**Kick-off memo: desktop screwdriving robot**

A rental firm places assembly equipment with small electronics and appliance factories, usually for one production run, and then moves it on. It needs a desktop screwdriving robot that one operator can keep busy by loading a part while another is being screwed. Plan for 300 a year. The robots are carted between sites, leaned on and showered with dropped screws.

- **Work:** two work positions, each for 10 kg of fixture and part. The screwing reach is 500 × 400 mm and 100 mm high, at 800 mm/s level and 250 mm/s upright. It returns to a taught point within 0.05 mm.
- **Screws:** M3 × 8 pan head with cross recess, poured in loose, driven at 0.3 to 1.6 N m and 1,000 rpm. Walls up to 15 mm high may stand 5 mm from the screw's axis.
- **Fixtures:** the firm's fixtures bolt to M5 threads on a 20 mm grid. One position is delivered with a holder for its reference housing, 39.6 × 83.6 mm, with corner radii of 14 mm at one end and 5 mm at the other. The housing must not go in backwards. Parts are held down without a hand.
- **Place:** a bench space 1,000 mm wide, 900 mm deep and 1,000 mm high, moving parts and hoses included. Mass is at most 110 kg.
- **Supply:** 220 V through an IEC 60320 C14 inlet, at most 600 W, and clean, dry air at 5 bar.
- **Abuse:** a hand leaning with 200 N on whatever covers the table drives must not jam them.
- **Safety:** the emergency stop takes power off every drive and vents the air, and the head must not drop. Electrical equipment follows IEC 60204-1. Guarding on site is the customer's.

## Design

## Two work positions under one bit

Loading during screwing needs two tables that move independently. I put two 160 × 220 mm tables side by side, 352 mm apart, each on its own 400 mm Y axis. A fixed bridge carries one head with 500 mm of X and 100 mm of Z.

A turntable with two such plates back to back would sweep a circle 468 mm across. It fits the bench, but the head would then need the Y travel itself. Moving the bridge beam and head means about 19 kg by estimate, and a belt force of 75 N gives that 3.9 m/s². A loaded table is about 13 kg and gets 5.8 m/s².

The bridge stands on two columns. Screwing pushes back with up to 65 N. On a 737 mm span the beam (I about 2.6 × 10⁶ mm⁴) bends 65 × 737³ / (48 × 69,000 × 2.6 × 10⁶) = 0.003 mm. The same beam as a 650 mm cantilever bends 0.033 mm, which is two thirds of the accuracy allowance.

## Reaching speed with 10 kg aboard

At 800 mm/s a 12 mm ball screw of 10 mm lead turns at 4,800 rpm, and over 600 mm its safe whirling limit is about 4,200 rpm. So X uses a 15 mm toothed belt on 16-tooth pulleys, 80 mm a turn, which needs only 600 rpm, and Y shares the same drive parts but for a shorter belt. The NEMA 23 closed-loop steppers give 1.15 N m there, or 1.15 / 0.0127 = 90 N; I use 75 N continuously. A loaded table reaches full speed in 0.8² / (2 × 5.8) = 0.055 m. A 1,000-line encoder gives 4,000 counts a turn, or 0.02 mm each.

A bracket with a ball bearing holds the far end of each X and Y motor's shaft, so the belt pulls between two bearings.

Each table runs on one 20 mm rail with two blocks. With 10 kg at the table's far edge the roll moment is 98 N × 94 mm = 9.2 N m, small for this size of guide. X has two 15 mm rails 68 mm apart. The bit is 166 mm ahead of the beam's face, so 65 N there loads the rails with 65 × 166 / 68 = 159 N each way.

## A head that presses but does not drop

Z has a 12 mm ball screw of 10 mm lead, so 250 mm/s is 1,500 rpm. The motor's 0.35 N m at that speed gives about 200 N at 90 % efficiency; 130 N is the working figure. A power-off brake sits in the motor. The motor drives the screw through a short 1:1 belt, which keeps the head low, but a broken belt would free the slide. The belt is an inspection item, but the power-off brake must also move on to the ball screw itself, which may cost height, and shut as soon as the belt breaks. This brake and the lifting points are still missing from the model that follows, and both hold up its release.

The screwdriver floats 10 mm on a 12 mm miniature rail under two springs. Each has a rate of 79,000 × 1⁴ / (8 × 7³ × 16) = 1.8 N/mm and is compressed 8 to 18 mm, so the pair gives 29 to 65 N. The bit follows the screw down without exact timing from Z.

## Screws beside walls

Jaws that hold a screw fed through a hose must open around it, which the 5 mm wall forbids. A vacuum nozzle does not open. Its stainless tip is 8 mm across for 21 mm of height, and its coned mouth centres the head. The nozzle floats 20 mm on the same rail as the driver, so the 4 mm bit stays in line with its 4.6 mm way.

## Sorting loose screws

Loose screws call for a vibratory bowl. It stands at the rear, between the lanes of the two tables. Four steel leaves 1.52 mm thick, leaning 20°, join an aluminium top to a heavy cast-iron base. Each has 48 mm free, so together they give 4 × 12 × 206,000 × 5.85 / 48³ = 523 N/mm. I expect to tune near 65 Hz, and the controller covers 40 to 400 Hz.

Screws climb a ledge, drop into a 3.4 mm slot and hang by their heads. They slide down a 26° track to a shuttle that takes one aside by 20 mm. The last 20 mm is level and relies on the queue pushing, which needs testing. The O1 shuttle is hardened because it rubs at every screw.

## Fixtures and clamps

Tables have M5 threads on the 20 mm grid. The right one carries an acetal nest whose pocket has the housing's two unlike corner radii. The left one is bare for the hirer's fixture. Each has a swing clamp of 16 mm bore with a 10 mm rod, which pulls π/4 × (16² − 10²) × 0.5 = 61 N before friction.

The clamps cost reach. Their arms stand 325 mm above the bench when open, and the raised nozzle is at 302 mm. The controller must steer round them.

## Dropped screws and leaning hands

Each Y bed has an upstand 5.5 mm above the deck, under a cover that overhangs it. The cover is 1.9 mm 5052 with its skirts turned in, and these clear the saddle by 3.5 mm. I estimate 240 N before it touches.

## What 300 a year allows

Side rails, cross members and columns share one 30 × 95 mm 6063 extrusion. That is 3.77 m a robot, or 1,130 m a year, enough for a die. A welded frame would need machining after welding. Beam and beds have their own sections, with motor seats and rail shoulders routed in.

Most panels are DC01, laser-cut, folded and powder-coated, so they need no dedicated press tools. Most moving parts and brackets are milled 6061. The pan and bowl floor are spun 304, and the bowl's bands are rolled and welded. The feeder base is sand-cast, then machined at its seats.

Guides, ball screw, motors, drives, screwdriver, cylinders, valves, supplies and safety parts are bought.

## Lines to moving parts

Five lines reach the head through a 46 mm wide drag chain on the bridge. Two hoses reach each clamp through a small chain. The screwdriver's cord loops over the lid with slack for the Z stroke.

The stop button drops a safety relay. The axes brake, and 0.2 s later two contactors cut the motor supply and both controllers, the Z brake shuts and a valve vents the clamps, the escapement, the bowl's air jet and the vacuum ejector. Fed straight from the regulator, the ejector's line would stay under pressure, so its hose starts at the valve island, behind that valve. The valve's flow has to be checked for island and ejector together. A stop drops any held screw.

## Building and servicing

The dowelled frame comes first, with beds and belts, then panels, tables, feeder, bridge, head and covers. The escapement is set to the bit's line, and the feeder to the escapement. The electrics are wired on a floor plate and raised in last. To reach them the robot must stand on trestles, which is awkward at this weight. A slip could crush someone, so the frame needs lifting points for a hoist and trestles that lock to it clear of the floor plate, both worked out for 130 kg: the 110 kg allowed and 20 kg on the tables.

## Check against the brief

- **Two positions, 10 kg each:** met: 10 kg and 65 N of screwing at the table's edge give 163 N × 94 mm = 15 N m, against about 270 N m for each guide block.
- **Reach 500 × 400 × 100 mm:** axis travels met; missed in places. In a clamp's lane Y is barred beyond about 235 mm, and Z is shortened over the escapement. Longer columns would clear the arms, but clamps and escapement would still take up room: may these places stay out of the rental firm's reach?
- **800 and 250 mm/s:** met by calculation for each axis alone, at 600 and 1,500 rpm; several at once to be tested on the 300 W motor supply.
- **0.05 mm return:** to be tested.
- **Screws, 0.3 to 1.6 N m at 1,000 rpm:** free speed and final torque are each within the driver's rating. Both at once take 1.6 × 105 = 168 W, and its motor has 55 W: may a screw slow as it tightens, or must the driver be stronger? Feeding to be tested.
- **Wall 5 mm away, 15 mm high:** met, 4 mm and 21 mm.
- **M5 grid and keyed holder:** met: 20 mm pitch, and a housing put in backwards overlaps the pocket's corners by (14 − 5) × 0.41 = 3.7 mm, against 0.4 mm of play.
- **Held without a hand:** a clamp on each table pulls 61 N before friction; what its long arm leaves of that is to be worked out, and force at the pad to be tested.
- **Bench space:** met. It is about 825 mm wide with the head chain at its right end, 790 mm deep over screen and knobs, which leaves 110 mm for the mains plug and its lead, and about 900 mm high over the cord, with 100 mm to spare for the ball screw's brake.
- **110 kg:** met by estimate. The pieces come to just under 92 kg, over my 80 kg budget.
- **220 V inlet and 5 bar air:** met: a C14 inlet fused at 6.3 A for 600 / 220 = 2.7 A, and a regulator for 0.5 to 8.5 bar.
- **600 W:** not shown. Output ratings add up to 300 + 100 + 60 + 60 = 520 W before losses, or 520 / 0.88 = 591 W at a usual 88 % efficiency. The 9 W to spare hang on the real efficiencies, which must go into the sum before release; if it then fails, the motor supply's current must be limited. A 350 W motor supply would make that 570 / 0.88 = 648 W. The draw, and speed with several axes moving, are to be tested.
- **200 N on the drive covers:** to be tested; 240 N estimated at the middle of the width. A hand at the edge also twists the cover: this has to be calculated, and the skirts stiffened if they touch.
- **Carting and dropped screws:** to be tested, with a loaded cart and with screws scattered over running tables.
- **Stop, venting and held head:** power cut, venting and Z brake provided, to be tested on every robot; the held head is missed if the Z belt breaks.
- **IEC 60204-1:** to be tested.

design.py (build123d, millimetres) builds the pieces and their assembly, and ends with product, the parts list, where each made piece names the folder of its shop programs. Its other words: bodies: what moves as one, the first standing still; joins: how the copies of a body hold; joints: a tree, each at 0 in the pose drawn; stops: copies that meet at the end of a range; couples: gears, screws, belts and cables; followers: pushed along until they touch; springs: their two ends; cables: drawn only; order: each copy with the way it comes from, and how far; show: about six seconds of the product at work; carries: the load of its use; yearly: how many are made in a year; spec: the ratings, loads, sizes and flows of such a product; drives: what moves each axis; tools: tool points with their payload. Part 1 of 4:

FILE: design.py
"""Desktop screwdriving robot: a fixed bridge with an X-Z head, two Y tables with swing clamps, and a bowl feeder.

Every piece is drawn in the frame of its unit: the chassis, a Y axis, the head, a belt drive, a clamp, the feeder or its track.
"""
from collections import defaultdict
from functools import cache
from math import atan2, ceil, cos, degrees, hypot, pi, radians, sin, sqrt, tan

from build123d import *


# ---------------------------------------------------------------- stock and threads
THIN, SHEET, PLATE, LUG, THICK, HEAVY = 1.21, 1.52, 3.04, 4.76, 6.35, 7.94
PITCH = {3: 0.5, 4: 0.7, 5: 0.8, 6: 1.0, 8: 1.25, 10: 1.5}
TAP_DRILL = {3: 2.5, 4: 3.3, 5: 4.2, 6: 5.0, 8: 6.8, 10: 8.5}
CLEAR = {3: 3.4, 4: 4.5, 5: 5.5, 6: 6.6, 8: 9.0, 10: 11.0}
COUNTERBORE = {3: 6.5, 4: 8.2, 5: 9.5, 6: 11.0, 8: 14.0}
WASHERS = {4: (12, 1.6, 4.3), 5: (15, 2, 5.3), 6: (17, 3, 6.4)}  # DIN 7349: diameter, thickness and bore
PRESS, SLIP, BEARING_FIT, LEAD_IN = 0.02, 0.03, 0.012, 0.5

# ---------------------------------------------------------------- base
HALF, REAR_Y, DECK_Z, SKIRT_Z = 400, 683, 164, 31
UNDER_DECK = DECK_Z - SHEET
PROFILE_W, PROFILE_H, PROFILE_SIDE, PROFILE_END, PORT = 30, 95, 4, 10, 22  # frame extrusion
FLOOR_Z = 34
FRAME_TOP, FRAME_MID = FLOOR_Z + PROFILE_H, FLOOR_Z + PROFILE_H / 2
FRAME_OUT = HALF - SHEET
FRAME_X, FRAME_IN = FRAME_OUT - PROFILE_W / 2, FRAME_OUT - PROFILE_W
CROSS_Y = (36, 625)
FOOT_X, FOOT_D = 358, 58
SKIRT_SCREW_Z = 47.5
NOSE_TOP_Y, NOSE_Y, NOSE_LEAN, NOSE_R = -26, -90, 33, 25
NOSE_Z = DECK_Z - (NOSE_TOP_Y - NOSE_Y) / tan(radians(NOSE_LEAN))
SLOPE = Plane((0, NOSE_TOP_Y, DECK_Z), (1, 0, 0), (0, -cos(radians(NOSE_LEAN)), sin(radians(NOSE_LEAN))))
BUTTON_X, STOP_X, BUTTON_DOWN = (-315, -205, 205), 315, 54
SCREEN, SCREEN_CUT, SCREEN_DOWN, SCREEN_DEEP = (178, 114), (160, 84), 59, 24
RECESS_X, RECESS_Y, RECESS_TOP = (-352, -182), -76, 61
SOCKET_X, ROCKER_X, SOCKET_Z = (-322, -268), -208, 49
FAN_AT, INLET_AT, EARTH_AT = (0, 124), (-320, 136), (-260, 100)
TUNER, TUNER_AT = (140, 70, 36), (170, 84)  # the feeder controller sits in the rear panel, with its knobs outside
DECK_EARTH, SIDE_EARTH, FRONT_EARTH, FLOOR_EARTH = (-45, 652), (290, 585), (-110, -72), (-250, 595)  # flush-head studs

# ---------------------------------------------------------------- belt drives: u along the belt from the idler, v across, w up from the bed
TEETH, TOOTH_PITCH, BELT_W, BELT_BACK, BELT_MID = 16, 5, 15, 1.7, 13.5  # HTD 5M
PULLEY_R = 12.16
MOTOR_SIDE, MOTOR_HOLES, MOTOR_PILOT, MOTOR_WEB, MOTOR_SHAFT = 57, 47.14, 38.1, 8, 35  # NEMA 23
STEADY_NOSE, STEADY_U, STEADY_W, STEADY_D = -10, (20, 34), (23, 27), 14  # the bracket and its MR148 bearing beyond the pulley
IDLER_W, FORK_H, FORK_CHEEK, FORK_TAIL, FORK_LOCK, FORK_PLAY, ANCHOR_U, ANCHOR_H = 18, 27, 3, -52, -32, 2, (-66, -56), 13
CLAMP_L, CLAMP_H, CLAMP_WAY, CLAMP_PLATE, SQUEEZE, FLAG_V = 40, 26, (-24.2, -6.8), 5, 0.3, 2.5
BELT_GROOVES, GROOVE_D, GROOVE_DEEP = [(k - 3.5) * TOOTH_PITCH for k in range(8)], 3.2, 2.2
# rail width, height, hole pitch, screw, counterbore, its depth; block width, length, height, holes across, along, thread, its depth
GUIDES = {20: (20, 17.5, 60, 5, 9.5, 8.5, 44, 77.5, 30, 32, 36, 5, 6), 15: (15, 15, 60, 4, 7.5, 5.3, 34, 61.4, 28, 26, 26, 4, 5), 12: (12, 8, 25, 3, 6, 4.5, 27, 45.4, 13, 20, 20, 3, 3.5)}
BUMPER_D, BUMPER_H, BUMPER_STUD = 10, 12, (5, 7)
BUFFER_D, BUFFER_L, BUFFER_STUD, BUFFER_GAP = 15, 25, (4, 8), 2  # urethane; it gives 6 under a runaway slide
SHOULDER = 3  # a rib of the extrusion, routed straight, against which a rail is pushed

# ---------------------------------------------------------------- Y axes
Y_AXIS_X, Y_TRAVEL = 176, 400
BED_L, BED_IN, BED_OUT, BED_FLANGE, BED_LEDGE, BED_Z = 655, 54, 58, 72, 84, FRAME_TOP + MOTOR_WEB
UPSTAND_X, UPSTAND_Z = BED_IN + 2.5, DECK_Z + 5.5  # keeps dropped screws out of the drive
Y_RAIL_X, Y_RAIL_Y, Y_RAIL_L, Y_BLOCKS = -14, 324, 580, 39
Y_SHOULDER_X, Y_BUFFER_Z = Y_RAIL_X + GUIDES[20][0] / 2, 175
Y_BELT_X, Y_IDLER_Y, Y_CENTRES = 26, 84, 490
SADDLE_Z, SADDLE_T, SADDLE_L, SADDLE_EAR = BED_Z + 30, 9, 112, (65, 75)
Y_COVER_W, Y_COVER_Z, Y_COVER_SKIRT = 127, 193, 15
Y_COVER_T, Y_COVER_LIP = 1.9, 56  # the skirts are turned in to this half width, which bears a leaning hand
END_T, END_TOE = 12, 12
TABLE_W, TABLE_L, TABLE_T, TABLE_Y, TABLE_Z, GRID = 160, 220, 10, 124, 208, 20
TABLE_DOWELS = [(-50, TABLE_Y - 40), (10, TABLE_Y + 60)]
CLAMP_X, CLAMP_Y, CLAMP_SIDE, CLAMP_BASE, CLAMP_TOP, CLAMP_STROKE = 20, TABLE_Y - 90, 30, 8, 60, 18
PISTON_Z, CAM_PIN_Z, SWING_STROKE, CLAMP_PORTS = (36, 46), 62, 8, (20, 50)
ARM_W, ARM_TOP, ARM_LOW, ARM_REACH, PAD_H = 28, (105, 117), (73, 83), 98, 16
CLAMP_GRIP = 16  # the pad meets the work with 2 of the stroke left, so the piston goes on pressing
WORK_Z = TABLE_Z + ARM_LOW[0] - PAD_H - CLAMP_GRIP
NEST_Y, NEST_BASE_H, NEST_H, NEST_POCKET = TABLE_Y + 5, 22, 16, (40, 84, 8)
NEST_CORNERS, NEST_LEAD_IN, NEST_LEAD_ANGLE = (14, 5), 2, 30  # unlike radii in front and behind take the work one way round only
Y_CHAIN_X, Y_CHAIN_START = 290, 617
Y_CHAIN = dict(pitch=20, high=16, wide=24, bars=(12.5, 12.5), cores=[(4, -2.2), (4, 2.2)], headings=[0] * 32 + [20, 52, 84, 116, 146, 164, 172, 180, 180])
Y_GROMMET_Y, FEEDER_GROMMET_X = 655, 70

# ---------------------------------------------------------------- bridge
COLUMN_Y, BRIDGE_TOP, BRIDGE_REAR, DUCT_REAR = 460, 598, 631, 571
COLUMN_MID, COLUMN_TOP = COLUMN_Y + PROFILE_H / 2, BRIDGE_TOP - THIN
BEAM_Y, BEAM_D, BEAM_Z, BEAM_H, BEAM_WALL = 502, 46, 540, 104, 4
GUARD_Y = 475.5  # the rear cover reaches forward under the belt, up to the carriage
BEAM_PORTS = [(y, BEAM_Z + z) for y in (516, 542) for z in (-43, 43)]
BRIDGE_LOW = BEAM_Z - BEAM_H / 2 - THIN
X_TRAVEL, X_RAIL_L, X_RAIL_Z, X_BLOCKS, X_IDLER_X, X_CENTRES = 500, 690, 34, 52, -296, 630
X_SHOULDER_Z, X_BUFFER_AT = BEAM_Z - X_RAIL_Z - GUIDES[15][0] / 2, (467, 562)
REGULATOR_AT, JET_HOLE_AT, HARNESS_AT, HARNESS_WAY, AIR_INLET_AT = (0, 590), (-110, 562), (-350, 612), 26, (-120, 510)
TRAY_X, TRAY_Y, X_CHAIN_Y, X_CHAIN_START = (-398, 170), (578, 661), 633, -272
X_CHAIN = dict(pitch=25, high=20, wide=46, bars=(24.5, 15.5), cores=[(7, 7), (5, 14), (4, 0.5), (4, -4.5), (3, -9)], headings=[0] * 20 + [10, 36, 62, 88, 110, 129, 146, 158, 163, 164, 165, 166, 168, 171, 175, 180, 180])

# ---------------------------------------------------------------- head
HEAD_X, HEAD_HALF, HEAD_Y, HEAD_Z, HEAD_R = -3, 45, (361, 452), (442, 796), 14
BOX_REAR, BOX_LOW, HEAD_IN = 607, 673, HEAD_HALF - THIN
BACK_Y, CARRIAGE_Y, TONGUE_X, X_FLAG_X = 440, (461, 474), (-42, 26), 40
Z_UP, Z_DOWN = 30, 70
Z_RAIL_X, Z_RAIL_Z, Z_RAIL_L, Z_BLOCKS = -22, 561, 230, (548, 613)
SLIDE_Y, SLIDE_Z, SLIDE_HALF = (402, 412), (424, 646), 40
SCREW_AT, SCREW_FOOT, LEAD, NUT_Z = (21, 424), 540, 10, 658
TOP_PLATE_Z, Z_CENTRES, Z_MOTOR_PLAY, Z_FLAG_AT = (739, 756), 67.5, 1.5, (30, 478)
CAP_GAP = 0.4  # the thrust bearings stand out of their seat, so the cap clamps their outer rings and stays clear of the plate
THRUST_Z = TOP_PLATE_Z[0] - CAP_GAP
Z_MOTOR_Y = SCREW_AT[1] + sqrt(Z_CENTRES ** 2 - SCREW_AT[0] ** 2)
LID_HOLE, LID_HOLE_AT, EJECTOR_AT, BACK_HOLE_AT = 25, (-18, 392), (14, 565), (-28, 776)
BIT_Y, BIT_D, FLOAT_L, NOZZLE_FLOAT, DRIVER_FLOAT = 336, 4, 120, 20, 10
NOZZLE_BLOCK_Z = SLIDE_Z[0] + GUIDES[12][7] / 2
DRIVER_BLOCK_Z = NOZZLE_BLOCK_Z + GUIDES[12][7] + NOZZLE_FLOAT
FLOAT_STOP_Z = DRIVER_BLOCK_Z + GUIDES[12][7] / 2 + DRIVER_FLOAT
SLIDER_Y, SLIDER_TOP, WINDOW_TOP, POST_X, POST_L, SPRING_SEAT = (379, 389), 528, 496, 22, 40, 560
POST_Y = sum(SLIDER_Y) / 2
DRIVER_PLATE_T, BRACKET_TOP, BRACKET_FOOT = 6, 462, (322, 334)
NOZZLE_L, NOZZLE_SPIGOT, NOZZLE_PORT, NOZZLE_THREAD, TIP_L, TIP_STUD = 26, 8, 11, 11.5, 24, 10
MOUTH_D, BIT_WAY, FLOAT_LIP, FLOAT_WAY = 7, 4.6, 1.5, (-GUIDES[12][6] / 2, GUIDES[12][6] / 2 + 0.2)
DRIVER_SPRING = dict(wire=1.0, outer=8, active_coils=16, free_length=40, fitted_length=SPRING_SEAT - SLIDER_TOP)
NOZZLE_SPRING = dict(wire=0.6, outer=7, active_coils=15, free_length=48, fitted_length=WINDOW_TOP - BRACKET_TOP)

# ---------------------------------------------------------------- feeder and escapement
FEEDER_Y, FEEDER_TURN, FEEDER_R, FLANGE_R = 561, -34, 82, 86
FEEDER_BASE_Z, FLANGE_TOP, FEEDER_TOP_Z, WELL_D, WELL_Z = (186, 269), 200, (272, 302), 100, 210
FEEDER_FOOT_R, CUP_H, CUP_BORE, MAGNET_LEAD = 66, 2, 25.4, (-16, 250)
LEAF_R, LEAF_W, LEAF_L, LEAF_Z, LEAF_LEAN, LEAF_BOLT, NOTCH_R = 68, 20, 86, 255, 20, 33, 57
PAN_R, PAN_FLAT, PAN_RISE, PAN_TOP, PAN_DOWEL = 104, 75, 8, 336, (0, 28)
RIM_PLAY = 0.1  # the rim laps into the pan, whose edge is welded to it and carries the selector
BOWL_Z, BOWL_TOP, CUP_R, RIM_R, SHELF_Z, GATE = FEEDER_TOP_Z[1] + THIN, 366, 72.5, PAN_R - THIN - RIM_PLAY - SHEET, 341, -11
CONE_H, CONE_R, LEDGE_W, LEDGE_T, LEDGE_PITCH, LEDGE_TURNS = 12, 63.8, 8, 1.5, 26, 2
RETURN_ARC, RETURN_TOP, SCOOP_L, SCOOP_TURN = (168, 198), 313, 51, -71
LEDGE_R, LEDGE_BANK, LEDGE_SUNK = 68.4, 10, 1.25  # it leans to the wall and rises out of the floor
GATE_SILL, WIPER_Z, WIPER_TURN = 352.3, 355, 50
BANK_R, BANK_Z, BANK_W, BANK_LEAN, BANK_ARC = 80.17, SHELF_Z + 1.45, 12.5, 20, (-40, 40)  # the slope from the gate down to the slot
TRACK_R, TRACK_AZIMUTH, TRACK_SLOPE, TRACK_L, TRACK_W, TRACK_H, TRACK_GAP, TRACK_MITRE = 88, 200, 26, 207.5, 12, 18, 0.8, 22
SLOT_W, SLOT_DEEP = 3.4, 10  # for M3 x 8 screws that hang by their heads
BRACE_AZIMUTH, BRACE_FLAT, BRACE_Z, BRACE_W, BRACE_ALONG, TRACK_HOLE_DOWN = -64, 80, 293, 12, 198, 14
JET_AZIMUTH, JET_Z = 195, 356
SELECTOR_ARC, SELECTOR_R, SELECTOR_HOLES = (-2, 110), 122, (113, (8, 54, 100))
SELECTOR_EDGE, SELECTOR_TIP, REJECT_ARC = [(RIM_R + SHEET / 2, SELECTOR_ARC[0]), (RIM_R + SHEET / 2, 26), (91.3, 70)], 85, (50, 125)  # radii and azimuths
BLOCK_X, BLOCK_Y, BLOCK_Z = (-48, 10), (319, 355), (219, 248.8)
ROOF_Z, ROOF_KINK, ROOF_END, HEAD_WAY = BLOCK_Z[1] + 3, 17.3, 90, 6.4  # the heads run under the track cover from the track to the notch
FENCE_H, EYE_D, EYE_Z = 0.8, 3.8, BLOCK_Z[1] - 5
SHUTTLE_Y, SHUTTLE_LOW, SHUTTLE_STROKE, PUSHER_Z, PUSHER_L = (329, 339), 226, 20, 234, 42
NOTCH_ROOT = 0.76  # keeps the shuttle from cracking in the quench
PUSHER_PORTS = (BLOCK_X[1] + 9, BLOCK_X[1] + PUSHER_L - 8)
SHELF_T, PEDESTAL_HALF, PEDESTAL_Y, PEDESTAL_FOOT = 10, 52, (361, 371, 405), 6
SHUTTLE_PLAY, SETTING, FEEDER_SETTING = 0.06, 1.75, 2  # each way: the escapement is set to the line of the bit, then the feeder to the escapement

# ---------------------------------------------------------------- electrics on the floor plate: length, width, height, places
BOARD, BOARD_AT, STANDOFF = (160, 110, 1.6), (-20, 125), 8
# the board's plugs: place and poles
PLUGS = {"Z drive": (-60, 48, 6), "Y1 drive": (-41, 48, 6), "X drive": (-22, 48, 6), "Y2 drive": (-3, 48, 6), "supply": (12, 48, 2), "fan": (22, 48, 2), "feeder": (32, 48, 2),
         "screwdriver": (45, 48, 4), "relay": (60, 48, 4), "ejector": (-69, 30, 4), "Z home": (-69, 15, 3), "Y2 home": (-69, 0, 3), "Y1 home": (-69, -15, 3),
         "valves": (68, 30, 5), "screw present": (68, 15, 3), "X home": (68, 0, 3), "brake": (68, -15, 2), "dump valve": (68, -30, 2),
         "program": (-58, -48, 3), "pedal": (-43, -48, 2), "reset": (-28, -48, 2), "start 1": (-13, -48, 2), "screen": (20, -48, 4), "start 2": (55, -48, 2)}
CASES = {"Stepper drive": (100, 75, 34, [(x, 265) for x in (-280, -145, -10, 125)]), "Safety relay": (100, 90, 23, [(285, 265)]),
         "Motor supply": (215, 115, 30, [(-200, 420)]), "Logic supply": (129, 97, 30, [(20, 420)]), "Driver controller": (140, 70, 45, [(250, 420)]),
         "Contactor": (58, 45, 57, [(-30, 560), (60, 560)]), "Dump valve": (60, 25, 40, [(305, 483)]), "Terminal block": (80, 40, 36, [(-290, 560)]), "Valve island": (70, 60, 50, [(305, 540)])}

X, Y, Z = Vector(1, 0, 0), Vector(0, 1, 0), Vector(0, 0, 1)
WAY = {"x": X, "y": Y, "z": Z, "+x": X, "+y": Y, "+z": Z, "-x": -X, "-y": -Y, "-z": -Z}
CUT = Mode.SUBTRACT


def about(middle, size):
    return middle - size / 2, middle + size / 2


def grid(us, vs):
    return [(u, v) for u in us for v in vs]


def both(u):
    return -u, u


def polar(r, angle, centre=(0, 0)):
    return centre[0] + r * cos(radians(angle)), centre[1] + r * sin(radians(angle))


def plane_at(axis, at):
    return {"x": Plane.YZ.offset(at), "y": Plane.XZ.offset(-at), "z": Plane.XY.offset(at)}[axis]


def frame(origin, x_way, z_way):
    return Plane(origin, x_way, z_way).location


def chain_pins(pitch, high, headings, **_):
    """The pins of a drag chain, from its fixed end on the ground."""
    pins = [(0, high / 2)]
    for heading in headings:
        pins.append(polar(pitch, heading, pins[-1]))
    return pins


# ---------------------------------------------------------------- where the units stand
HERE = Location()
Y_UNITS = [Pos(x, 0, 0) for x in both(Y_AXIS_X)]
BED_ENDS = [HERE, Pos(0, BED_L, 0) * Rot(0, 0, 180)]
HEAD, FEEDER = Pos(HEAD_X, 0, 0), Pos(0, FEEDER_Y, 0)
Y_DRIVE, Y_GRIP = frame((Y_BELT_X, Y_IDLER_Y, BED_Z), Y, Z), frame((Y_BELT_X, TABLE_Y + 5, SADDLE_Z), Y, Z)
X_DRIVE, X_GRIP = frame((X_IDLER_X, BEAM_Y, BEAM_Z), X, -Y), frame((0, CARRIAGE_Y[1], BEAM_Z), X, -Y)
Y_MOTOR, X_MOTOR, Z_MOTOR = Y_DRIVE * Pos(Y_CENTRES, 0, 0), X_DRIVE * Pos(X_CENTRES, 0, 0), Pos(0, Z_MOTOR_Y, TOP_PLATE_Z[1])
Y_FLAG, X_FLAG, Z_FLAG = frame((Y_BELT_X, TABLE_Y, SADDLE_Z), Y, Z), X_GRIP * Pos(X_FLAG_X, 0, 0), frame((Z_FLAG_AT[0], SLIDE_Y[1], Z_FLAG_AT[1]), Z, -Y)
Y_SENSOR = Y_DRIVE * Pos(TABLE_Y - Y_IDLER_Y - 8, FLAG_V, 0) * Rot(0, 0, 180)
X_SENSOR = X_DRIVE * Pos(X_TRAVEL / 2 + X_FLAG_X + 8 - X_IDLER_X, FLAG_V, 0)
Z_SENSOR = Z_FLAG * Pos(Z_UP + 8, FLAG_V, SLIDE_Y[1] - BACK_Y)
Y_RAIL = frame((Y_RAIL_X, Y_RAIL_Y, BED_Z), Y, Z)
X_RAILS = [frame((0, BEAM_Y, BEAM_Z + z), X, -Y) for z in both(X_RAIL_Z)]
Z_RAIL, FLOAT_RAIL = frame((Z_RAIL_X, BACK_Y, Z_RAIL_Z), Z, -Y), frame((0, SLIDE_Y[0], SLIDE_Z[0] + FLOAT_L / 2), Z, -Y)
COUPLING = Pos(-8, BIT_Y, 784) * Rot(-18, 8, 0)
CORD_LOOP = [(-26, 399, 822), (-5, 408, 851), (15, 385, 852)]  # from the lid to the coupling, with slack for the whole Z stroke
DRIVE_UNIT = FEEDER * Rot(0, 0, FEEDER_TURN)
LEAVES = [Rot(0, 0, a) * Pos(LEAF_R, 0, LEAF_Z) * Rot(LEAF_LEAN - 90, 0, 0) for a in range(0, 360, 90)]
FEEDER_FEET = [polar(FEEDER_FOOT_R, a) for a in (12, 132, 252)]
TRACK_PLAN = Pos(*polar(TRACK_R, TRACK_AZIMUTH), SHELF_Z) * Rot(0, 0, TRACK_AZIMUTH + 90)
TRACK = TRACK_PLAN * Rot(0, TRACK_SLOPE, 0)
NOTCH_X = TRACK.position.X + (FEEDER_Y + TRACK.position.Y - BIT_Y) * tan(radians(TRACK_AZIMUTH))
INLET, PICK_X = Pos(NOTCH_X, BIT_Y, 0) * Rot(0, 0, TRACK_AZIMUTH - 180), NOTCH_X - SHUTTLE_STROKE
Y_CHAIN_END, X_CHAIN_END = chain_pins(**Y_CHAIN)[-1], chain_pins(**X_CHAIN)[-1]
Y_HANGER_Y, Y_HANGER_Z = TABLE_Y - 86, DECK_Z + Y_CHAIN_END[1] + Y_CHAIN["high"] / 2
X_HANGER_Z = BRIDGE_TOP + THIN + X_CHAIN_END[1] + X_CHAIN["high"] / 2
Y_CHAINS = [frame((x, Y_CHAIN_START, DECK_Z), -Y, Z) for x in both(Y_CHAIN_X)]
X_CHAIN_AT = Pos(X_CHAIN_START, X_CHAIN_Y, BRIDGE_TOP + THIN)
TUNER_PLACE = frame((TUNER_AT[0], REAR_Y, TUNER_AT[1]), X, Y)


# ---------------------------------------------------------------- screwed joints
class Screws:
    """A pattern of like screws. The heads bear at `at` and look toward `side`; the thread begins `grip` under them."""

    def __init__(self, kind, d, length, side, at, points, grip):
        self.kind, self.d, self.length, self.grip = kind, d, length, grip
        face = plane_at(side[1], at)
        self.places = [frame(face.from_local_coords(p), face.x_dir, WAY[side]) for p in points]

    def only(self, places):
        others = Screws(self.kind, self.d, self.length, "+z", 0, [], self.grip)
        others.places = places
        return others

    def at(self, *frames):
        return self.only([f * p for f in frames for p in self.places])


def rail_screws(size, length):
    _, high, pitch, d, _, sunk = GUIDES[size][:6]
    count = int((length - 16) // pitch) + 1
    return Screws("Cap", d, 10 if size == 12 else 16, "+z", high - sunk, [((k - (count - 1) / 2) * pitch, 0) for k in range(count)], high - sunk)


def sided(kind, d, length, at, points, grip):
    """The same pattern on the left (-1) and on the right (1)."""
    return {s: Screws(kind, d, length, "+x" if s > 0 else "-x", s * at, points, grip) for s in both(1)}


CROSS_BOLTS = sided("Cap", 8, 20, FRAME_IN + PROFILE_SIDE, grid(CROSS_Y, about(FRAME_MID, 2 * PORT)), PROFILE_SIDE)
BEAM_BOLTS = sided("Cap", 6, 20, FRAME_IN + PROFILE_SIDE, BEAM_PORTS, PROFILE_SIDE)
SKIRT_SCREWS = sided("Button", 4, 6, HALF, grid((17, 224, 431, 583, 666), [SKIRT_SCREW_Z]), SHEET)
COLUMN_SIDE_SCREWS = sided("Button", 4, 6, FRAME_OUT + THIN, grid((472, 556), [SKIRT_SCREW_Z]), THIN)
HEAD_SCREWS = sided("Button", 4, 8, HEAD_HALF, grid([BACK_Y + 6], (452, 563, 674)), THIN)
COLUMN_BOLTS = {s: Screws("Cap", 8, 110, "-z", FLOOR_Z, grid([s * FRAME_X], about(COLUMN_MID, 2 * PORT)), PROFILE_H) for s in both(1)}
COLUMN_FRONT_SCREWS = {s: Screws("Button", 4, 8, "-y", COLUMN_Y - THIN, grid([s * 376], (171, 479)), THIN) for s in both(1)}
BEAM_FRONT_SCREWS = {s: Screws("Button", 4, 10, "-y", COLUMN_Y - 2 * THIN, grid([s * FRAME_X], (510, 574)), 2 * THIN) for s in both(1)}
BEAM_TOP_SCREWS = {s: Screws("Button", 4, 8, "+z", BRIDGE_TOP, grid([s * FRAME_X], about(COLUMN_MID, PROFILE_H - PROFILE_END)), THIN) for s in both(1)}
BEAM_RIB_SCREWS = Screws("Button", 4, 8, "+z", BRIDGE_TOP, grid((-295, 0, 295), [BEAM_Y + MOTOR_WEB / 2]), THIN)
REAR_SCREWS = {s: Screws("Button", 4, 8, "+y", REAR_Y, grid([s * FRAME_X], about(FRAME_MID, PROFILE_H - PROFILE_END)), SHEET) for s in both(1)}
FLOOR_SIDE_SCREWS = {s: Screws("Button", 4, 10, "-z", FLOOR_Z - PLATE, grid([s * FRAME_X], (120, 380, 575)), PLATE) for s in both(1)}
CROSSES = [Pos(0, y, 0) for y in CROSS_Y]
FLOOR_CROSS_SCREWS = Screws("Button", 4, 10, "-z", FLOOR_Z - PLATE, grid(both(100), [0]), PLATE)
FOOT_STUDS = Screws("Foot", 10, 12, "-z", FLOOR_Z, grid(both(FOOT_X), [0]), 0)
NOSE_SCREWS = Screws("Button", 4, 8, "-z", FLOOR_Z - PLATE, grid((-140, 140, 340), [NOSE_Y + 24]), PLATE)
BED_BOLTS = Screws("Cap", 6, 16, "+z", BED_Z, grid(both(46), [0]), MOTOR_WEB)
DECK_SCREWS = Screws("Button", 4, 8, "+z", DECK_Z, grid(both(66), (20, 200, 420, 630)), SHEET)
LEDGE_SCREWS = {s: Screws("Button", 4, 10, "-z", UNDER_DECK - THICK - 4, grid([s * (BED_LEDGE - 6)], (400, 590)), 4) for s in both(1)}
END_BOLTS = Screws("Cap", 5, 20, "-z", FRAME_TOP, grid(both(24), [END_T / 2]), MOTOR_WEB)
TOE_SCREWS = Screws("Button", 4, 8, "+z", DECK_Z, grid(both(34), [-END_TOE / 2 - 1]), SHEET)
Y_COVER_SCREWS = Screws("Button", 4, 10, "-y", -Y_COVER_T, grid(both(48), [173]), Y_COVER_T)
SADDLE_BOLTS = Screws("Cap", 5, 14, "+z", SADDLE_Z + SADDLE_T, [p for y in about(TABLE_Y, 2 * Y_BLOCKS) for p in grid(about(Y_RAIL_X, 32), about(y, 36))], SADDLE_T)
TABLE_BOLTS = Screws("Cap", 5, 12, "+z", TABLE_Z - 5.5, grid(both(sum(SADDLE_EAR) / 2), about(TABLE_Y, 80)), TABLE_T - 5.5)
HANGER_SCREWS = Screws("Button", 4, 8, "+x", SHEET, grid(both(6), [TABLE_Z - TABLE_T / 2]), SHEET)
HANGERS = {s: Pos(s * TABLE_W / 2, Y_HANGER_Y, 0) * Rot(0, 0, 90 - 90 * s) for s in both(1)}
CLAMP_BASE_BOLTS = Screws("Cap", 5, 16, "+z", CLAMP_BASE, grid(both(GRID), [0]), CLAMP_BASE)
CLAMP_BOLTS = Screws("Cap", 4, 55, "+z", CLAMP_TOP - 4.5, [(-10, -10), (10, 10)], CLAMP_TOP - 4.5 - CLAMP_BASE)
ARM_BOLT = Screws("Cap", 5, 12, "+z", ARM_TOP[1] - 5.2, [(0, 0)], 3.8)
NEST_BASE_BOLTS = Screws("Cap", 5, 25, "+z", TABLE_Z + 16, [(-40, TABLE_Y + 50), (0, TABLE_Y - 30)], 16)
NEST_BOLTS = Screws("Cap", 4, 20, "+z", TABLE_Z + NEST_BASE_H + 11, grid(about(-CLAMP_X, 58), [NEST_Y]), 11)
Y_CHAIN_FOOT = Screws("Button", 3, 6, "+z", 2, grid([-15], both(6)), 2)
Y_CHAIN_HEAD = Screws("Button", 3, 6, "+z", Y_HANGER_Z - DECK_Z + SHEET, grid([Y_CHAIN_START - Y_HANGER_Y], both(5)), SHEET)
X_CHAIN_FOOT = Screws("Button", 3, 6, "+z", 2, grid([-18], (6, 16)), 2)
X_CHAIN_HEAD = Screws("Button", 3, 6, "+z", X_HANGER_Z - BRIDGE_TOP, grid([X_CHAIN_END[0] + X_CHAIN["pitch"] / 2], both(12)), THIN)
MOTOR_BOLTS = Screws("Cap", 4, 12, "-z", -MOTOR_WEB - 5, grid(both(MOTOR_HOLES / 2), both(MOTOR_HOLES / 2)), 5)
Z_MOTOR_BOLTS = Screws("Cap", 4, 18, "-z", -MOTOR_WEB - 5, grid(both(MOTOR_HOLES / 2), both(MOTOR_HOLES / 2)), MOTOR_WEB + 5)
Z_MOTOR_SLOTS = [(MOTOR_PILOT + 0.1, 0, Z_MOTOR_Y), *[(CLEAR[4], *p) for p in grid(about(0, MOTOR_HOLES), about(Z_MOTOR_Y, MOTOR_HOLES))]]
ANCHOR_BOLTS = Screws("Cap", 4, 20, "+z", ANCHOR_H, grid([sum(ANCHOR_U) / 2], both(9)), ANCHOR_H)
TENSION_BOLT = Screws("Hex", 4, 20, "-x", ANCHOR_U[0], [(0, ANCHOR_H / 2)], FORK_TAIL - ANCHOR_U[0])  # a spanner reaches it from the open side
FORK_BOLT = Screws("Cap", 5, 20, "+z", ANCHOR_H, [(FORK_LOCK, 0)], ANCHOR_H)
STEADY_BOLTS = Screws("Cap", 4, 30, "+z", STEADY_W[1] - 4.5, grid([sum(STEADY_U) / 2], both(8)), STEADY_W[1] - 4.5)
BELT_SCREWS = Screws("Button", 3, 12, "+y", CLAMP_PLATE - PULLEY_R, grid((-15, 0, 15), [-3.5]), CLAMP_PLATE)
GRIP_POINTS = grid(both(7.5), [-19])
Y_GRIP_BOLTS, X_GRIP_BOLTS = Screws("Cap", 4, 16, "+z", SADDLE_T, GRIP_POINTS, SADDLE_T), Screws("Cap", 4, 16, "+z", 7.5, GRIP_POINTS, 7.5)
FLAG_SCREWS = Screws("Button", 3, 6, "-z", -THIN, grid(both(5), [FLAG_V + 8]), THIN)
SENSOR_SCREWS = Screws("Cap", 3, 8, "+z", 3, grid((-8, -15), [0]), 3)
SENSOR_LEAD = Pos(-26, 5, 0)
Y_BUFFER = Screws("Buffer", *BUFFER_STUD, "+y", END_T, [(0, Y_BUFFER_Z)], 0)
X_BUFFERS = sided("Buffer", *BUFFER_STUD, -FRAME_IN, [X_BUFFER_AT], 0)  # by the side toward which they look
Z_BUMPERS = Screws("Bumper", *BUMPER_STUD, "-y", BACK_Y, [(-7, NUT_Z + Z_UP + 6), (38, SLIDE_Z[1] - Z_DOWN - 6)], 0)
REAR_COVER_SCREWS = Screws("Button", 4, 8, "-z", BRIDGE_LOW, grid((-300, -60, 60, 300), [BEAM_Y + MOTOR_WEB / 2]), THIN)
TRAY_SCREWS = Screws("Button", 4, 8, "+z", BRIDGE_TOP + THIN, grid((-385, -120, 150), [592]), 2 * THIN)
CARRIAGE_BOLTS = Screws("Cap", 4, 12, "-y", CARRIAGE_Y[1] - 7.5, [p for x, z in grid(both(X_BLOCKS), both(X_RAIL_Z)) for p in grid(about(x, 26), about(BEAM_Z + z, 26))], 7.5)
HEAD_BOLTS = Screws("Cap", 6, 25, "+y", HEAD_Y[1] + 14, grid(about(sum(TONGUE_X) / 2, 52), [474]) + grid(about(sum(TONGUE_X) / 2, 36), [453]), 14)
HEAD_DOWELS = grid([sum(TONGUE_X) / 2], (453, 475))
SLIDE_BOLTS = Screws("Cap", 4, 10, "-y", SLIDE_Y[1] - 5.5, [p for z in Z_BLOCKS for p in grid(about(Z_RAIL_X, 26), about(z, 26))], 5.5)
NUT_BRACKET_BOLTS = Screws("Cap", 4, 16, "+z", SLIDE_Z[1] + 7.5, grid((8, 34), [sum(SLIDE_Y) / 2]), 7.5)
NUT_BOLTS = Screws("Cap", 4, 20, "+z", NUT_Z + 10, [polar(16, a, SCREW_AT) for a in (-30, 30, 150, 210)], 10)
FOOT_BLOCK_BOLTS = Screws("Cap", 4, 16, "+y", BACK_Y + 7.5, grid(about(SCREW_AT[0], 25), [SCREW_FOOT - 6]), 7.5)
CAP_BOLTS = Screws("Cap", 3, 8, "-z", THRUST_Z - PLATE, grid(about(SCREW_AT[0], 26), about(SCREW_AT[1], 18)), PLATE + CAP_GAP)  # crosswise to 0.3 N m, with thread lock
TOP_PLATE_BOLTS = Screws("Cap", 5, 20, "+z", TOP_PLATE_Z[0] + 10, grid((-34, 0, 34), [BACK_Y + 6]), 10)
HEAD_BACK_SCREWS = Screws("Button", 4, 8, "+y", BOX_REAR, grid(both(30), [TOP_PLATE_Z[1] - MOTOR_WEB / 2]), THIN)
EJECTOR_SCREWS = Screws("Cap", 4, 10, "+z", TOP_PLATE_Z[1] + 3, grid([EJECTOR_AT[0]], about(EJECTOR_AT[1], 60)), 3)
STOP_PLATE_BOLTS = Screws("Button", 4, 12, "-z", SLIDE_Z[0] - DRIVER_PLATE_T, grid(both(24), [sum(SLIDE_Y) / 2]), DRIVER_PLATE_T)
SPRING_BLOCK_BOLTS = Screws("Cap", 4, 16, "-y", SLIDE_Y[0] - 7.5, grid(both(20), [552]), 7.5)
SLIDER_BOLTS = Screws("Cap", 3, 10, "-y", SLIDER_Y[1] - 7, grid(both(10), about(DRIVER_BLOCK_Z, 20)), 7)
BRACKET_BOLTS = Screws("Cap", 3, 10, "-y", SLIDER_Y[1] - 7, grid(both(10), about(NOZZLE_BLOCK_Z, 20)), 7)
POSTS = Screws("Post", 4, 8, "+z", SLIDER_TOP, grid(both(POST_X), [POST_Y]), 0)
DRIVER_PLATE_BOLTS = Screws("Button", 5, 16, "-z", SLIDE_Z[0] - DRIVER_PLATE_T, grid(both(27.5), [POST_Y]), DRIVER_PLATE_T)
DRIVER_BOLTS = Screws("Button", 3, 12, "-z", -DRIVER_PLATE_T, [polar(18, a) for a in (45, 135, 225, 315)], DRIVER_PLATE_T)
DRIVER_AT, NOZZLE_AT = Pos(0, BIT_Y, SLIDE_Z[0]), Pos(0, BIT_Y, BRACKET_FOOT[0])
LEAF_LOW_BOLTS = Screws("Cap", 6, 16, "+z", SHEET + PLATE, [(0, LEAF_BOLT)], SHEET + 2 * PLATE).at(*LEAVES)
LEAF_TOP_BOLTS = Screws("Cap", 6, 16, "+z", SHEET + PLATE, [(0, -LEAF_BOLT)], SHEET + 2 * PLATE).at(*LEAVES)
MAGNET_BOLTS = Screws("Cap", 5, 12, "+z", WELL_Z + 4, grid(both(38), [0]), 4)
FEEDER_EARTH = Screws("Button", 4, 8, "+z", WELL_Z + 0.5, [(12, 36)], 0.5)
ARMATURE_BOLTS = Screws("Cap", 5, 16, "-z", FEEDER_TOP_Z[0] - HEAVY, grid(both(38), [0]), HEAVY)
FEEDER_STUDS = Screws("Mount", 6, 10, "-z", FEEDER_BASE_Z[0], FEEDER_FEET, 0)
MOUNT_BOLTS = Screws("Hex", 6, 20, "-z", UNDER_DECK - THICK - WASHERS[6][1], FEEDER_FEET, WASHERS[6][1] + THICK + SHEET + CUP_H).at(DRIVE_UNIT)
BOWL_BOLT = Screws("Cap", 8, 30, "+z", BOWL_Z + CONE_H + SHEET + 1.6, [(0, 0)], THIN + CONE_H + SHEET + 1.6)
SELECTOR_POINTS = [polar(SELECTOR_HOLES[0], a) for a in SELECTOR_HOLES[1]]
SELECTOR_SCREWS = Screws("Cap", 3, 10, "+z", SHELF_Z + 2 * PLATE, SELECTOR_POINTS, 2 * PLATE)
TRACK_COVER_SCREWS = Screws("Button", 3, 6, "+z", ROOF_Z + THIN, [(-8, 11), (8, 9)], THIN)
BRACE_LOW_SCREW = Screws("Button", 4, 12, "+y", TRACK_W / 2 + PLATE, [(BRACE_ALONG, -TRACK_HOLE_DOWN)], PLATE)
BRACE_TOP_SCREW = Screws("Button", 4, 12, "+x", BRACE_FLAT + PLATE, [(6, BRACE_Z)], PLATE).at(Rot(0, 0, BRACE_AZIMUTH))
PEDESTAL_BOLTS = Screws("Button", 5, 16, "+z", DECK_Z + PEDESTAL_FOOT + WASHERS[5][1], grid(both(42), [393]), WASHERS[5][1] + PEDESTAL_FOOT + SHEET)
SHELF_BOLTS = Screws("Cap", 4, 20, "+y", PEDESTAL_Y[1] + WASHERS[4][1], grid(both(24), [BLOCK_Z[0] - SHELF_T / 2]), WASHERS[4][1] + PEDESTAL_Y[1] - PEDESTAL_Y[0])
BLOCK_BOLTS = Screws("Cap", 4, 12, "-z", BLOCK_Z[0] - 5.5, grid((-40, -4), [348]), 5.5)
PUSHER_BOLTS = Screws("Cap", 3, 45, "+x", BLOCK_X[1] + PUSHER_L - 3.5, [(sum(SHUTTLE_Y) / 2 + s, PUSHER_Z + s) for s in both(10)], PUSHER_L - 3.5)
BOARD_HOLES = grid(about(0, BOARD[0] - 10), about(0, BOARD[1] - 10))
BOARD_SCREWS = Screws("Button", 3, 6, "+z", FLOOR_Z + STANDOFF + BOARD[2], BOARD_HOLES, BOARD[2]).at(Pos(*BOARD_AT))
BOARD_POSTS = Screws("Post", 3, 3, "+z", FLOOR_Z, BOARD_HOLES, 0).at(Pos(*BOARD_AT))
CASE_SCREWS = Screws("Button", 3, 5, "+z", FLOOR_Z + 2, [(x + u, y) for length, _, _, places in CASES.values() for x, y in places for u in both(length / 2 + 5)], 2)
SCREEN_SCREWS = Screws("Button", 4, 10, "-z", -SCREEN_DEEP - 1.5, grid([SCREEN_CUT[0] / 2 - 6], both(22)), 1.5)
FAN_SCREWS = Screws("Button", 4, 10, "+y", REAR_Y, grid(about(FAN_AT[0], 50), about(FAN_AT[1], 50)), SHEET)
TUNER_SCREWS = Screws("Button", 4, 8, "+z", 2, grid(about(0, TUNER[0] + 16), [0]), 2)
# dowels of the joints that set the robot square: each slips in the piece that it grips, and is pressed into the other
CROSS_PINS = sided("Pin", 5, 16, FRAME_IN + 8, grid(CROSS_Y, [FRAME_TOP - PROFILE_END / 2]), 8)
COLUMN_PINS = {s: Screws("Pin", 5, 16, "+z", FRAME_TOP + 8, grid([s * FRAME_X], about(COLUMN_MID, PROFILE_H - PROFILE_END)), 8) for s in both(1)}
BEAM_PINS = sided("Pin", 5, 40, FRAME_OUT, grid([BEAM_Y + MOTOR_WEB / 2], about(BEAM_Z, 90)), PROFILE_W)
BED_PIN = Screws("Pin", 5, 16, "+z", BED_Z, [(-34, 0)], MOTOR_WEB)
TABLE_PINS = Screws("Pin", 5, 16, "+z", TABLE_Z - TABLE_T / 2, grid(both(sum(SADDLE_EAR) / 2), [TABLE_Y]), TABLE_T / 2)
NEST_PINS = Screws("Pin", 5, 16, "+z", TABLE_Z + NEST_BASE_H + 7, [(29 * s - CLAMP_X, NEST_Y + 25 * s) for s in both(1)], 7)
DRIVER_PINS = Screws("Pin", 3, 12, "-z", SLIDE_Z[0] - DRIVER_PLATE_T, grid(both(19.5), [POST_Y]), DRIVER_PLATE_T)


# ---------------------------------------------------------------- features
def outline(points):
    """A closed sketch through (u, v), or (u, v, corner radius)."""
    with BuildSketch(mode=Mode.PRIVATE) as sketch:
        Polygon(*[p[:2] for p in points], align=None)
        for u, v, r in (p for p in points if len(p) > 2 and p[2]):
            fillet(sketch.vertices().sort_by_distance((u, v, 0))[0], r)
    return sketch.sketch


def corners(us, vs, r=0):
    return [(us[0], vs[0], r), (us[1], vs[0], r), (us[1], vs[1], r), (us[0], vs[1], r)]


def symmetric(half):
    """A whole outline from its half at u > 0."""
    return half + [(-p[0], *p[1:]) for p in reversed(half)]


def push(sketch, axis, span, mode=Mode.ADD, at=HERE):
    """Extrudes a sketch along x, y or z over a span; u and v are the other two axes."""
    way = Plane(at).from_local_coords(WAY[axis]) - at.position
    extrude(sketch.moved(at * plane_at(axis, min(span)).location), abs(span[1] - span[0]), dir=way, mode=mode)


def prism(points, axis, span, mode=Mode.ADD, at=HERE):
    push(outline(points), axis, span, mode, at)


def block(xs, ys, zs, mode=Mode.ADD, r=0, at=HERE):
    prism(corners(xs, ys, r), "z", zs, mode, at)


def rounds(d, centres, axis, span, mode=Mode.ADD, at=HERE):
    with BuildSketch(mode=Mode.PRIVATE) as sketch:
        with Locations(*centres):
            Circle(d / 2)
    push(sketch.sketch, axis, span, mode, at)


def holes(d, centres, axis, span, at=HERE):
    rounds(d, centres, axis, span, CUT, at)


def slots(length, width, centres, axis, span, turn=0):
    with BuildSketch(mode=Mode.PRIVATE) as sketch:
        with Locations(*centres):
            SlotOverall(length, width, rotation=turn)
    push(sketch.sketch, axis, span, CUT)


def hexagon(flats, span, mode=Mode.ADD, centres=((0, 0),)):
    with BuildSketch(mode=Mode.PRIVATE) as sketch:
        with Locations(*centres):
            RegularPolygon(flats / 2, 6, major_radius=False)
    push(sketch.sketch, "z", span, mode)


def turned(profile, mode=Mode.ADD, arc=(0, 360)):
    """Revolves a closed (r, z) profile about z."""
    revolve(outline(profile).moved(Rot(0, 0, arc[0]) * Plane.XZ.location), Axis.Z, arc[1] - arc[0], mode=mode)


def strip(path, t, r=None):
    """The section of sheet that lies to the left of a path, bent at each corner with the inner radius r."""
    points = [Vector(*p) for p in path]
    ways = [(b - a).normalized() for a, b in zip(points, points[1:])]
    near, far = [], []
    for p, a, b in zip(points, ways[:1] + ways, ways + ways[-1:]):
        q, turn = p + Z.cross(a + b) * (t / (1 + a.dot(b))), a.cross(b).Z
        radii = (0, 0) if abs(turn) < 1e-6 else ((r or t), (r or t) + t)[::-1 if turn > 0 else 1]
        near.append((p.X, p.Y, radii[0]))
        far.append((q.X, q.Y, radii[1]))
    return near + far[::-1]


def bores(places, d, start, end):
    with Locations(*[p * Pos(0, 0, -start) for p in places]):
        Cylinder(d / 2, end - start, align=(Align.CENTER, Align.CENTER, Align.MAX), mode=CUT)


def seat(d, centre, mouth, floor):
    """A bore along z with a lead-in at its mouth."""
    holes(d, [centre], "z", (mouth, floor))
    with Locations(frame((*centre, mouth), X, Z * (floor - mouth))):
        Cone(d / 2 + LEAD_IN, d / 2 - LEAD_IN, 2 * LEAD_IN, align=(Align.CENTER, Align.CENTER, Align.MIN), mode=CUT)


def clearance(*patterns, sunk=0):
    """Clearance holes, with counterbores for sunk heads."""
    for s in patterns:
        bores(s.places, CLEAR[s.d], 0, s.grip)
        if sunk:
            bores(s.places, COUNTERBORE[s.d], -sunk, 0)


def setting_holes(s, play):
    """Wide holes under thick washers, in which a piece is shifted before it is tightened."""
    bores(s.places, s.d + 2 * play, 0, s.grip)


@cache
def blind_thread(d, deep):
    r, drilled = TAP_DRILL[d] / 2, deep + ceil(2.5 * PITCH[d])
    with BuildPart(mode=Mode.PRIVATE) as tool:
        turned([(0, 0), (d / 2, 0), (d / 2, -deep), (r, -deep), (r, -drilled), (0, -drilled - 0.6 * r)])
    return tool.part


def tapped(*patterns, through=0):
    """Tapped holes: through a wall of that thickness, or blind with room under the screw's tip."""
    for s in patterns:
        if through:
            bores(s.places, s.d, s.grip, s.grip + through)
        else:
            tool = blind_thread(s.d, ceil(s.length - s.grip + 1.5 * PITCH[s.d]))
            with Locations(*[p * Pos(0, 0, -s.grip) for p in s.places]):
                add(tool, mode=CUT)


def reamed(places, d, deep):
    """Blind holes, with the drill's point."""
    with BuildPart(mode=Mode.PRIVATE) as tool:
        turned([(0, 0), (d / 2, 0), (d / 2, -deep), (0, -deep - 0.3 * d)])
    with Locations(*places):
        add(tool.part, mode=CUT)


def press_holes(s, through=0):
    if through:
        bores(s.places, s.d - PRESS, s.grip, s.grip + through)
    else:
        reamed([p * Pos(0, 0, -s.grip) for p in s.places], s.d - PRESS, s.length - s.grip + 1)

def slip_holes(s, blind=False):
    if blind:
        reamed([p * Pos(0, 0, -s.grip) * Rot(180, 0, 0) for p in s.places], s.d + SLIP, s.grip + 1)
    else:
        bores(s.places, s.d + SLIP, 0, s.grip)


def clinch_holes(s, t):
    bores(s.places, {3: 4.2, 4: 5.4}[s.d], s.grip, s.grip + t)


def mirrored(make):
    with BuildPart() as part:
        mirror(make(), Plane.YZ)
    return part.part


# ================================================================ base
@cache
def frame_section():
    """The extrusion of side rails, cross members and columns, with two M8 ports and a sight groove."""
    with BuildSketch() as voids:
        Rectangle(PROFILE_W - 2 * PROFILE_SIDE, PROFILE_H - 2 * PROFILE_END)
        with Locations(*grid([0], both(PORT))):
            Rectangle(PROFILE_W, PROFILE_SIDE, mode=CUT)
            Circle(6.5, mode=CUT)
        fillet(voids.vertices(), 1)
    with BuildSketch() as section:
        RectangleRounded(PROFILE_W, PROFILE_H, 1.5)
        add(voids.sketch, mode=CUT)
        with Locations(*grid([0], both(PORT))):
            Circle(TAP_DRILL[8] / 2, mode=CUT)
        with Locations((-PROFILE_W / 2, -29)):
            Rectangle(2, 2.5, mode=CUT)
    return section.sketch


@cache
def make_right_side_rail():
    with BuildPart() as rail:
        push(frame_section(), "y", (2, REAR_Y - SHEET), at=Pos(FRAME_X, 0, FRAME_MID))
        clearance(CROSS_BOLTS[1], sunk=PROFILE_W)
        clearance(COLUMN_BOLTS[1])
        tapped(SKIRT_SCREWS[1], COLUMN_SIDE_SCREWS[1], through=PROFILE_SIDE)
        tapped(FLOOR_SIDE_SCREWS[1], through=PROFILE_END)
        tapped(REAR_SCREWS[1])
        slip_holes(CROSS_PINS[1], blind=True)
        press_holes(COLUMN_PINS[1], through=PROFILE_END)
    return rail.part


def make_left_side_rail():
    return mirrored(make_right_side_rail)


def make_cross_member():
    with BuildPart() as member:
        push(frame_section(), "x", both(FRAME_IN), at=Pos(0, 0, FRAME_MID))
        for side in both(1):
            tapped(CROSS_BOLTS[side].at(CROSSES[0].inverse()), through=19)
            press_holes(CROSS_PINS[side].at(CROSSES[0].inverse()))
        press_holes(BED_PIN.at(*Y_UNITS), through=PROFILE_END)
        tapped(BED_BOLTS.at(*Y_UNITS), FLOOR_CROSS_SCREWS, FOOT_STUDS, through=PROFILE_END)
    return member.part


def make_floor_plate():
    with BuildPart() as floor:
        zs = (FLOOR_Z - PLATE, FLOOR_Z)
        prism(symmetric([(FRAME_OUT - 2, RECESS_Y + 2, 30), (FRAME_OUT - 2, REAR_Y - 2, 3)]), "z", zs)
        clearance(*FLOOR_SIDE_SCREWS.values(), FLOOR_CROSS_SCREWS.at(*CROSSES), NOSE_SCREWS)
        holes(FOOT_D + 2, grid(both(FOOT_X), CROSS_Y), "z", zs)  # it comes off over the feet, with all the electrics
        holes(4, [FLOOR_EARTH], "z", zs)
        for bolts in COLUMN_BOLTS.values():
            bores(bolts.places, 16, -PLATE, 0)
        tapped(CASE_SCREWS, BOARD_POSTS, through=PLATE)
        slots(70, 4, grid([s * x for s in both(1) for x in range(200, 301, 10)], [120]), "z", zs, turn=90)  # air inlet
    return floor.part


def make_deck():
    with BuildPart() as deck:
        zs, edge, seam = (UNDER_DECK, DECK_Z), Y_AXIS_X - UPSTAND_X - 0.5, Y_AXIS_X - 0.3
        prism(symmetric([(edge, 0.3), (edge, BED_L + 0.5), (seam, BED_L + 0.5), (seam, REAR_Y)]), "z", zs)
        clearance(DECK_SCREWS.at(*Y_UNITS), TOE_SCREWS.at(BED_ENDS[1]).at(*Y_UNITS), PEDESTAL_BOLTS)
        setting_holes(MOUNT_BOLTS, FEEDER_SETTING)
        holes(20, [(FEEDER_GROMMET_X, Y_GROMMET_Y)], "z", zs)
        holes(4, [DECK_EARTH], "z", zs)
    return deck.part


@cache
def make_right_side_cover():  # meets the deck under and behind the Y cover
    with BuildPart() as cover:
        zs = (UNDER_DECK, DECK_Z)
        prism(strip([(HALF, SKIRT_Z), (HALF, DECK_Z), (Y_AXIS_X + 0.3, DECK_Z)], SHEET), "y", (0.3, REAR_Y))
        block((FRAME_IN - 2, HALF), (COLUMN_Y - 2, DUCT_REAR + 0.5), (SKIRT_Z, DECK_Z), CUT)
        block(about(Y_AXIS_X, 2 * UPSTAND_X + 1), (0, BED_L + 0.5), zs, CUT)
        clearance(SKIRT_SCREWS[1], DECK_SCREWS.at(Y_UNITS[1]), TOE_SCREWS.at(Y_UNITS[1] * BED_ENDS[1]))
        clinch_holes(Y_CHAIN_FOOT.at(Y_CHAINS[1]), SHEET)
        holes(20, [(Y_CHAIN_X, Y_GROMMET_Y)], "z", zs)
        holes(4, [SIDE_EARTH], "z", zs)
    return cover.part


def make_left_side_cover():
    return mirrored(make_right_side_cover)


def make_rear_panel():
    with BuildPart() as panel:
        ys = (REAR_Y - SHEET, REAR_Y)
        prism(strip([(REAR_Y, SKIRT_Z), (REAR_Y, UNDER_DECK - 0.2), (REAR_Y - 13, UNDER_DECK - 0.2)], SHEET), "x", both(FRAME_OUT - 2))
        clearance(*REAR_SCREWS.values(), FAN_SCREWS)
        slots(40, 4, [(FAN_AT[0], FAN_AT[1] + 7 * k) for k in range(-3, 4)], "y", ys)
        block(about(INLET_AT[0], 27.4), ys, about(INLET_AT[1], 31.4), CUT)  # IEC 60320 C14 inlet with fuse
        holes(4, [EARTH_AT], "y", ys)
        block(about(TUNER_AT[0], TUNER[0] + 0.6), ys, about(TUNER_AT[1], TUNER[1] + 0.6), CUT)
        clinch_holes(TUNER_SCREWS.at(TUNER_PLACE), SHEET)
    return panel.part


def make_front_panel():
    with BuildPart() as panel:
        path = [(-0.3, DECK_Z), (NOSE_TOP_Y, DECK_Z), (NOSE_Y, NOSE_Z), (NOSE_Y, FLOOR_Z), (NOSE_Y + 32, FLOOR_Z)]
        prism(strip(path[:4], SHEET), "x", both(HALF))
        block((RECESS_X[1] + 8, HALF - NOSE_R - 8), (NOSE_Y, NOSE_Y + SHEET), (FLOOR_Z, FLOOR_Z + 5), CUT)
        prism(strip([(NOSE_Y, FLOOR_Z + 6), *path[3:]], SHEET), "x", (RECESS_X[1] + 10, HALF - NOSE_R - 10))
        foot = -hypot(NOSE_TOP_Y - NOSE_Y, DECK_Z - NOSE_Z) + 1
        rise = NOSE_R / sin(radians(NOSE_LEAN)) - 2
        with BuildSketch(mode=Mode.PRIVATE) as trim:  # the slope ends on the round corners of the cheeks
            with Locations(*grid(both(HALF), [foot])):
                Rectangle(2 * NOSE_R, 2 * rise)
            with Locations(*grid(both(HALF - NOSE_R), [foot + rise])):
                Ellipse(NOSE_R, rise, mode=CUT)
        push(trim.sketch, "z", (-30, 1), CUT, SLOPE.location)
        block(RECESS_X, (NOSE_Y, NOSE_Y + SHEET), (FLOOR_Z, RECESS_TOP), CUT)
        block(about(0, SCREEN_CUT[0] + 0.4), about(-SCREEN_DOWN, SCREEN_CUT[1] + 0.4), (-SHEET, 0), CUT, at=SLOPE.location)
        holes(19.2, grid(BUTTON_X, [-BUTTON_DOWN]), "z", (-SHEET, 0), SLOPE.location)
        holes(22.3, [(STOP_X, -BUTTON_DOWN)], "z", (-SHEET, 0), SLOPE.location)  # IEC 60947-5-1 panel hole
        clearance(TOE_SCREWS.at(*Y_UNITS))
        clinch_holes(NOSE_SCREWS, SHEET)
        holes(4, [FRONT_EARTH], "z", (FLOOR_Z, FLOOR_Z + SHEET))
    return panel.part


@cache
def make_right_cheek():
    centre = (HALF - NOSE_R, NOSE_Y + NOSE_R)
    with BuildPart(mode=Mode.PRIVATE) as form:
        prism([(HALF, -0.3), (centre[0], -0.3), (centre[0], centre[1]), (HALF, centre[1])], "z", (FLOOR_Z, UNDER_DECK))
        rounds(2 * NOSE_R, [centre], "z", (FLOOR_Z, UNDER_DECK))
        block((centre[0] - NOSE_R, centre[0]), (NOSE_Y, 0), (FLOOR_Z, DECK_Z), CUT)
        split(bisect_by=SLOPE.offset(-SHEET), keep=Keep.BOTTOM)
        fillet(form.edges().filter_by(Axis.X).group_by(Axis.Z)[-1].sort_by(Axis.Y)[0], 2)
    with BuildPart() as cheek:
        thicken(form.faces().sort_by(Axis.X)[-1], -SHEET)
        thicken(form.faces().filter_by(GeomType.CYLINDER).sort_by(SortBy.AREA)[-1], -SHEET)
    return cheek.part


def make_left_cheek():
    return mirrored(make_right_cheek)


def make_socket_panel():
    with BuildPart() as panel:
        lip, ys, roof = NOSE_Y + SHEET, (RECESS_Y, RECESS_Y + SHEET), RECESS_TOP + 4
        prism(strip([(RECESS_X[0], lip), (RECESS_X[0], RECESS_Y), (RECESS_X[1], RECESS_Y), (RECESS_X[1], lip)], SHEET), "z", (FLOOR_Z, roof - SHEET))
        prism(strip([(lip + 1.5, roof), (RECESS_Y, roof), (RECESS_Y, SOCKET_Z)], SHEET), "x", (RECESS_X[0] + 2, RECESS_X[1] - 2))  # shuts off the mains parts
        for x in SOCKET_X:  # DE-9
            block(about(x, 19.4), ys, about(SOCKET_Z, 11), CUT)
            holes(3.2, grid(about(x, 25), [SOCKET_Z]), "y", ys)
        block(about(ROCKER_X, 28.2), ys, about(SOCKET_Z, 21.2), CUT)
    return panel.part


def make_feeder_plate():
    with BuildPart() as plate:
        block(both(Y_AXIS_X - BED_FLANGE - 0.5), (365, 640), (UNDER_DECK - THICK, UNDER_DECK), r=3)
        tapped(LEDGE_SCREWS[1].at(Y_UNITS[0]), LEDGE_SCREWS[-1].at(Y_UNITS[1]), PEDESTAL_BOLTS, through=THICK)
        setting_holes(MOUNT_BOLTS, FEEDER_SETTING)
    return plate.part


# ================================================================ belt drives
def drive_seat(drive, motor, sensor):
    """What a bed or beam has for its motor, tensioner and home sensor."""
    holes(MOTOR_PILOT + 0.1, [(0, 0)], "z", (-MOTOR_WEB, 0), motor)
    holes(6.5, [(0, 0)], "z", (-MOTOR_WEB, 0), sensor * SENSOR_LEAD)
    tapped(MOTOR_BOLTS.at(motor), STEADY_BOLTS.at(motor), ANCHOR_BOLTS.at(drive), FORK_BOLT.at(drive), SENSOR_SCREWS.at(sensor), through=MOTOR_WEB)


def make_shaft_bracket():
    """It carries the end of the motor's shaft, so that the belt pulls between two bearings."""
    with BuildPart() as bracket:
        prism(corners((STEADY_NOSE, STEADY_U[1]), both(14), 2), "z", (0, STEADY_W[1]))
        block((STEADY_NOSE, STEADY_U[0]), both(14), (0, STEADY_W[0]), CUT)
        holes(STEADY_D - BEARING_FIT, [(0, 0)], "z", STEADY_W)  # N7
        clearance(STEADY_BOLTS, sunk=5)
    return bracket.part


def make_idler_fork():
    with BuildPart() as fork:
        low, high = FORK_CHEEK, FORK_H - FORK_CHEEK
        prism([(FORK_TAIL, 0), (8, 0), (8, low), (-18, low, 3.5), (-18, high, 3.5), (8, high), (8, FORK_H), (-23, FORK_H), (-23, ANCHOR_H, 2.5), (FORK_TAIL, ANCHOR_H)], "y", both(8))
        holes(5 - PRESS, [(0, 0)], "z", (0, FORK_H))
        slots(CLEAR[5] + 2 * FORK_PLAY, CLEAR[5], [(FORK_LOCK, 0)], "z", (0, ANCHOR_H))
        tapped(TENSION_BOLT)
    return fork.part


def make_tension_block():
    with BuildPart() as anchor:
        block(ANCHOR_U, both(14), (0, ANCHOR_H), r=1)
        clearance(ANCHOR_BOLTS, TENSION_BOLT)
    return anchor.part


def make_belt_clamp():
    """The belt's back lies in a channel that is a little shallower than it is thick."""
    with BuildPart() as clamp:
        block(about(0, CLAMP_L), (-24, -PULLEY_R), (-CLAMP_H, 0))
        block(about(0, CLAMP_L), (SQUEEZE - PULLEY_R - BELT_BACK, -PULLEY_R), CLAMP_WAY, CUT)
        tapped(X_GRIP_BOLTS)
        tapped(BELT_SCREWS, through=24 - PULLEY_R)
    return clamp.part
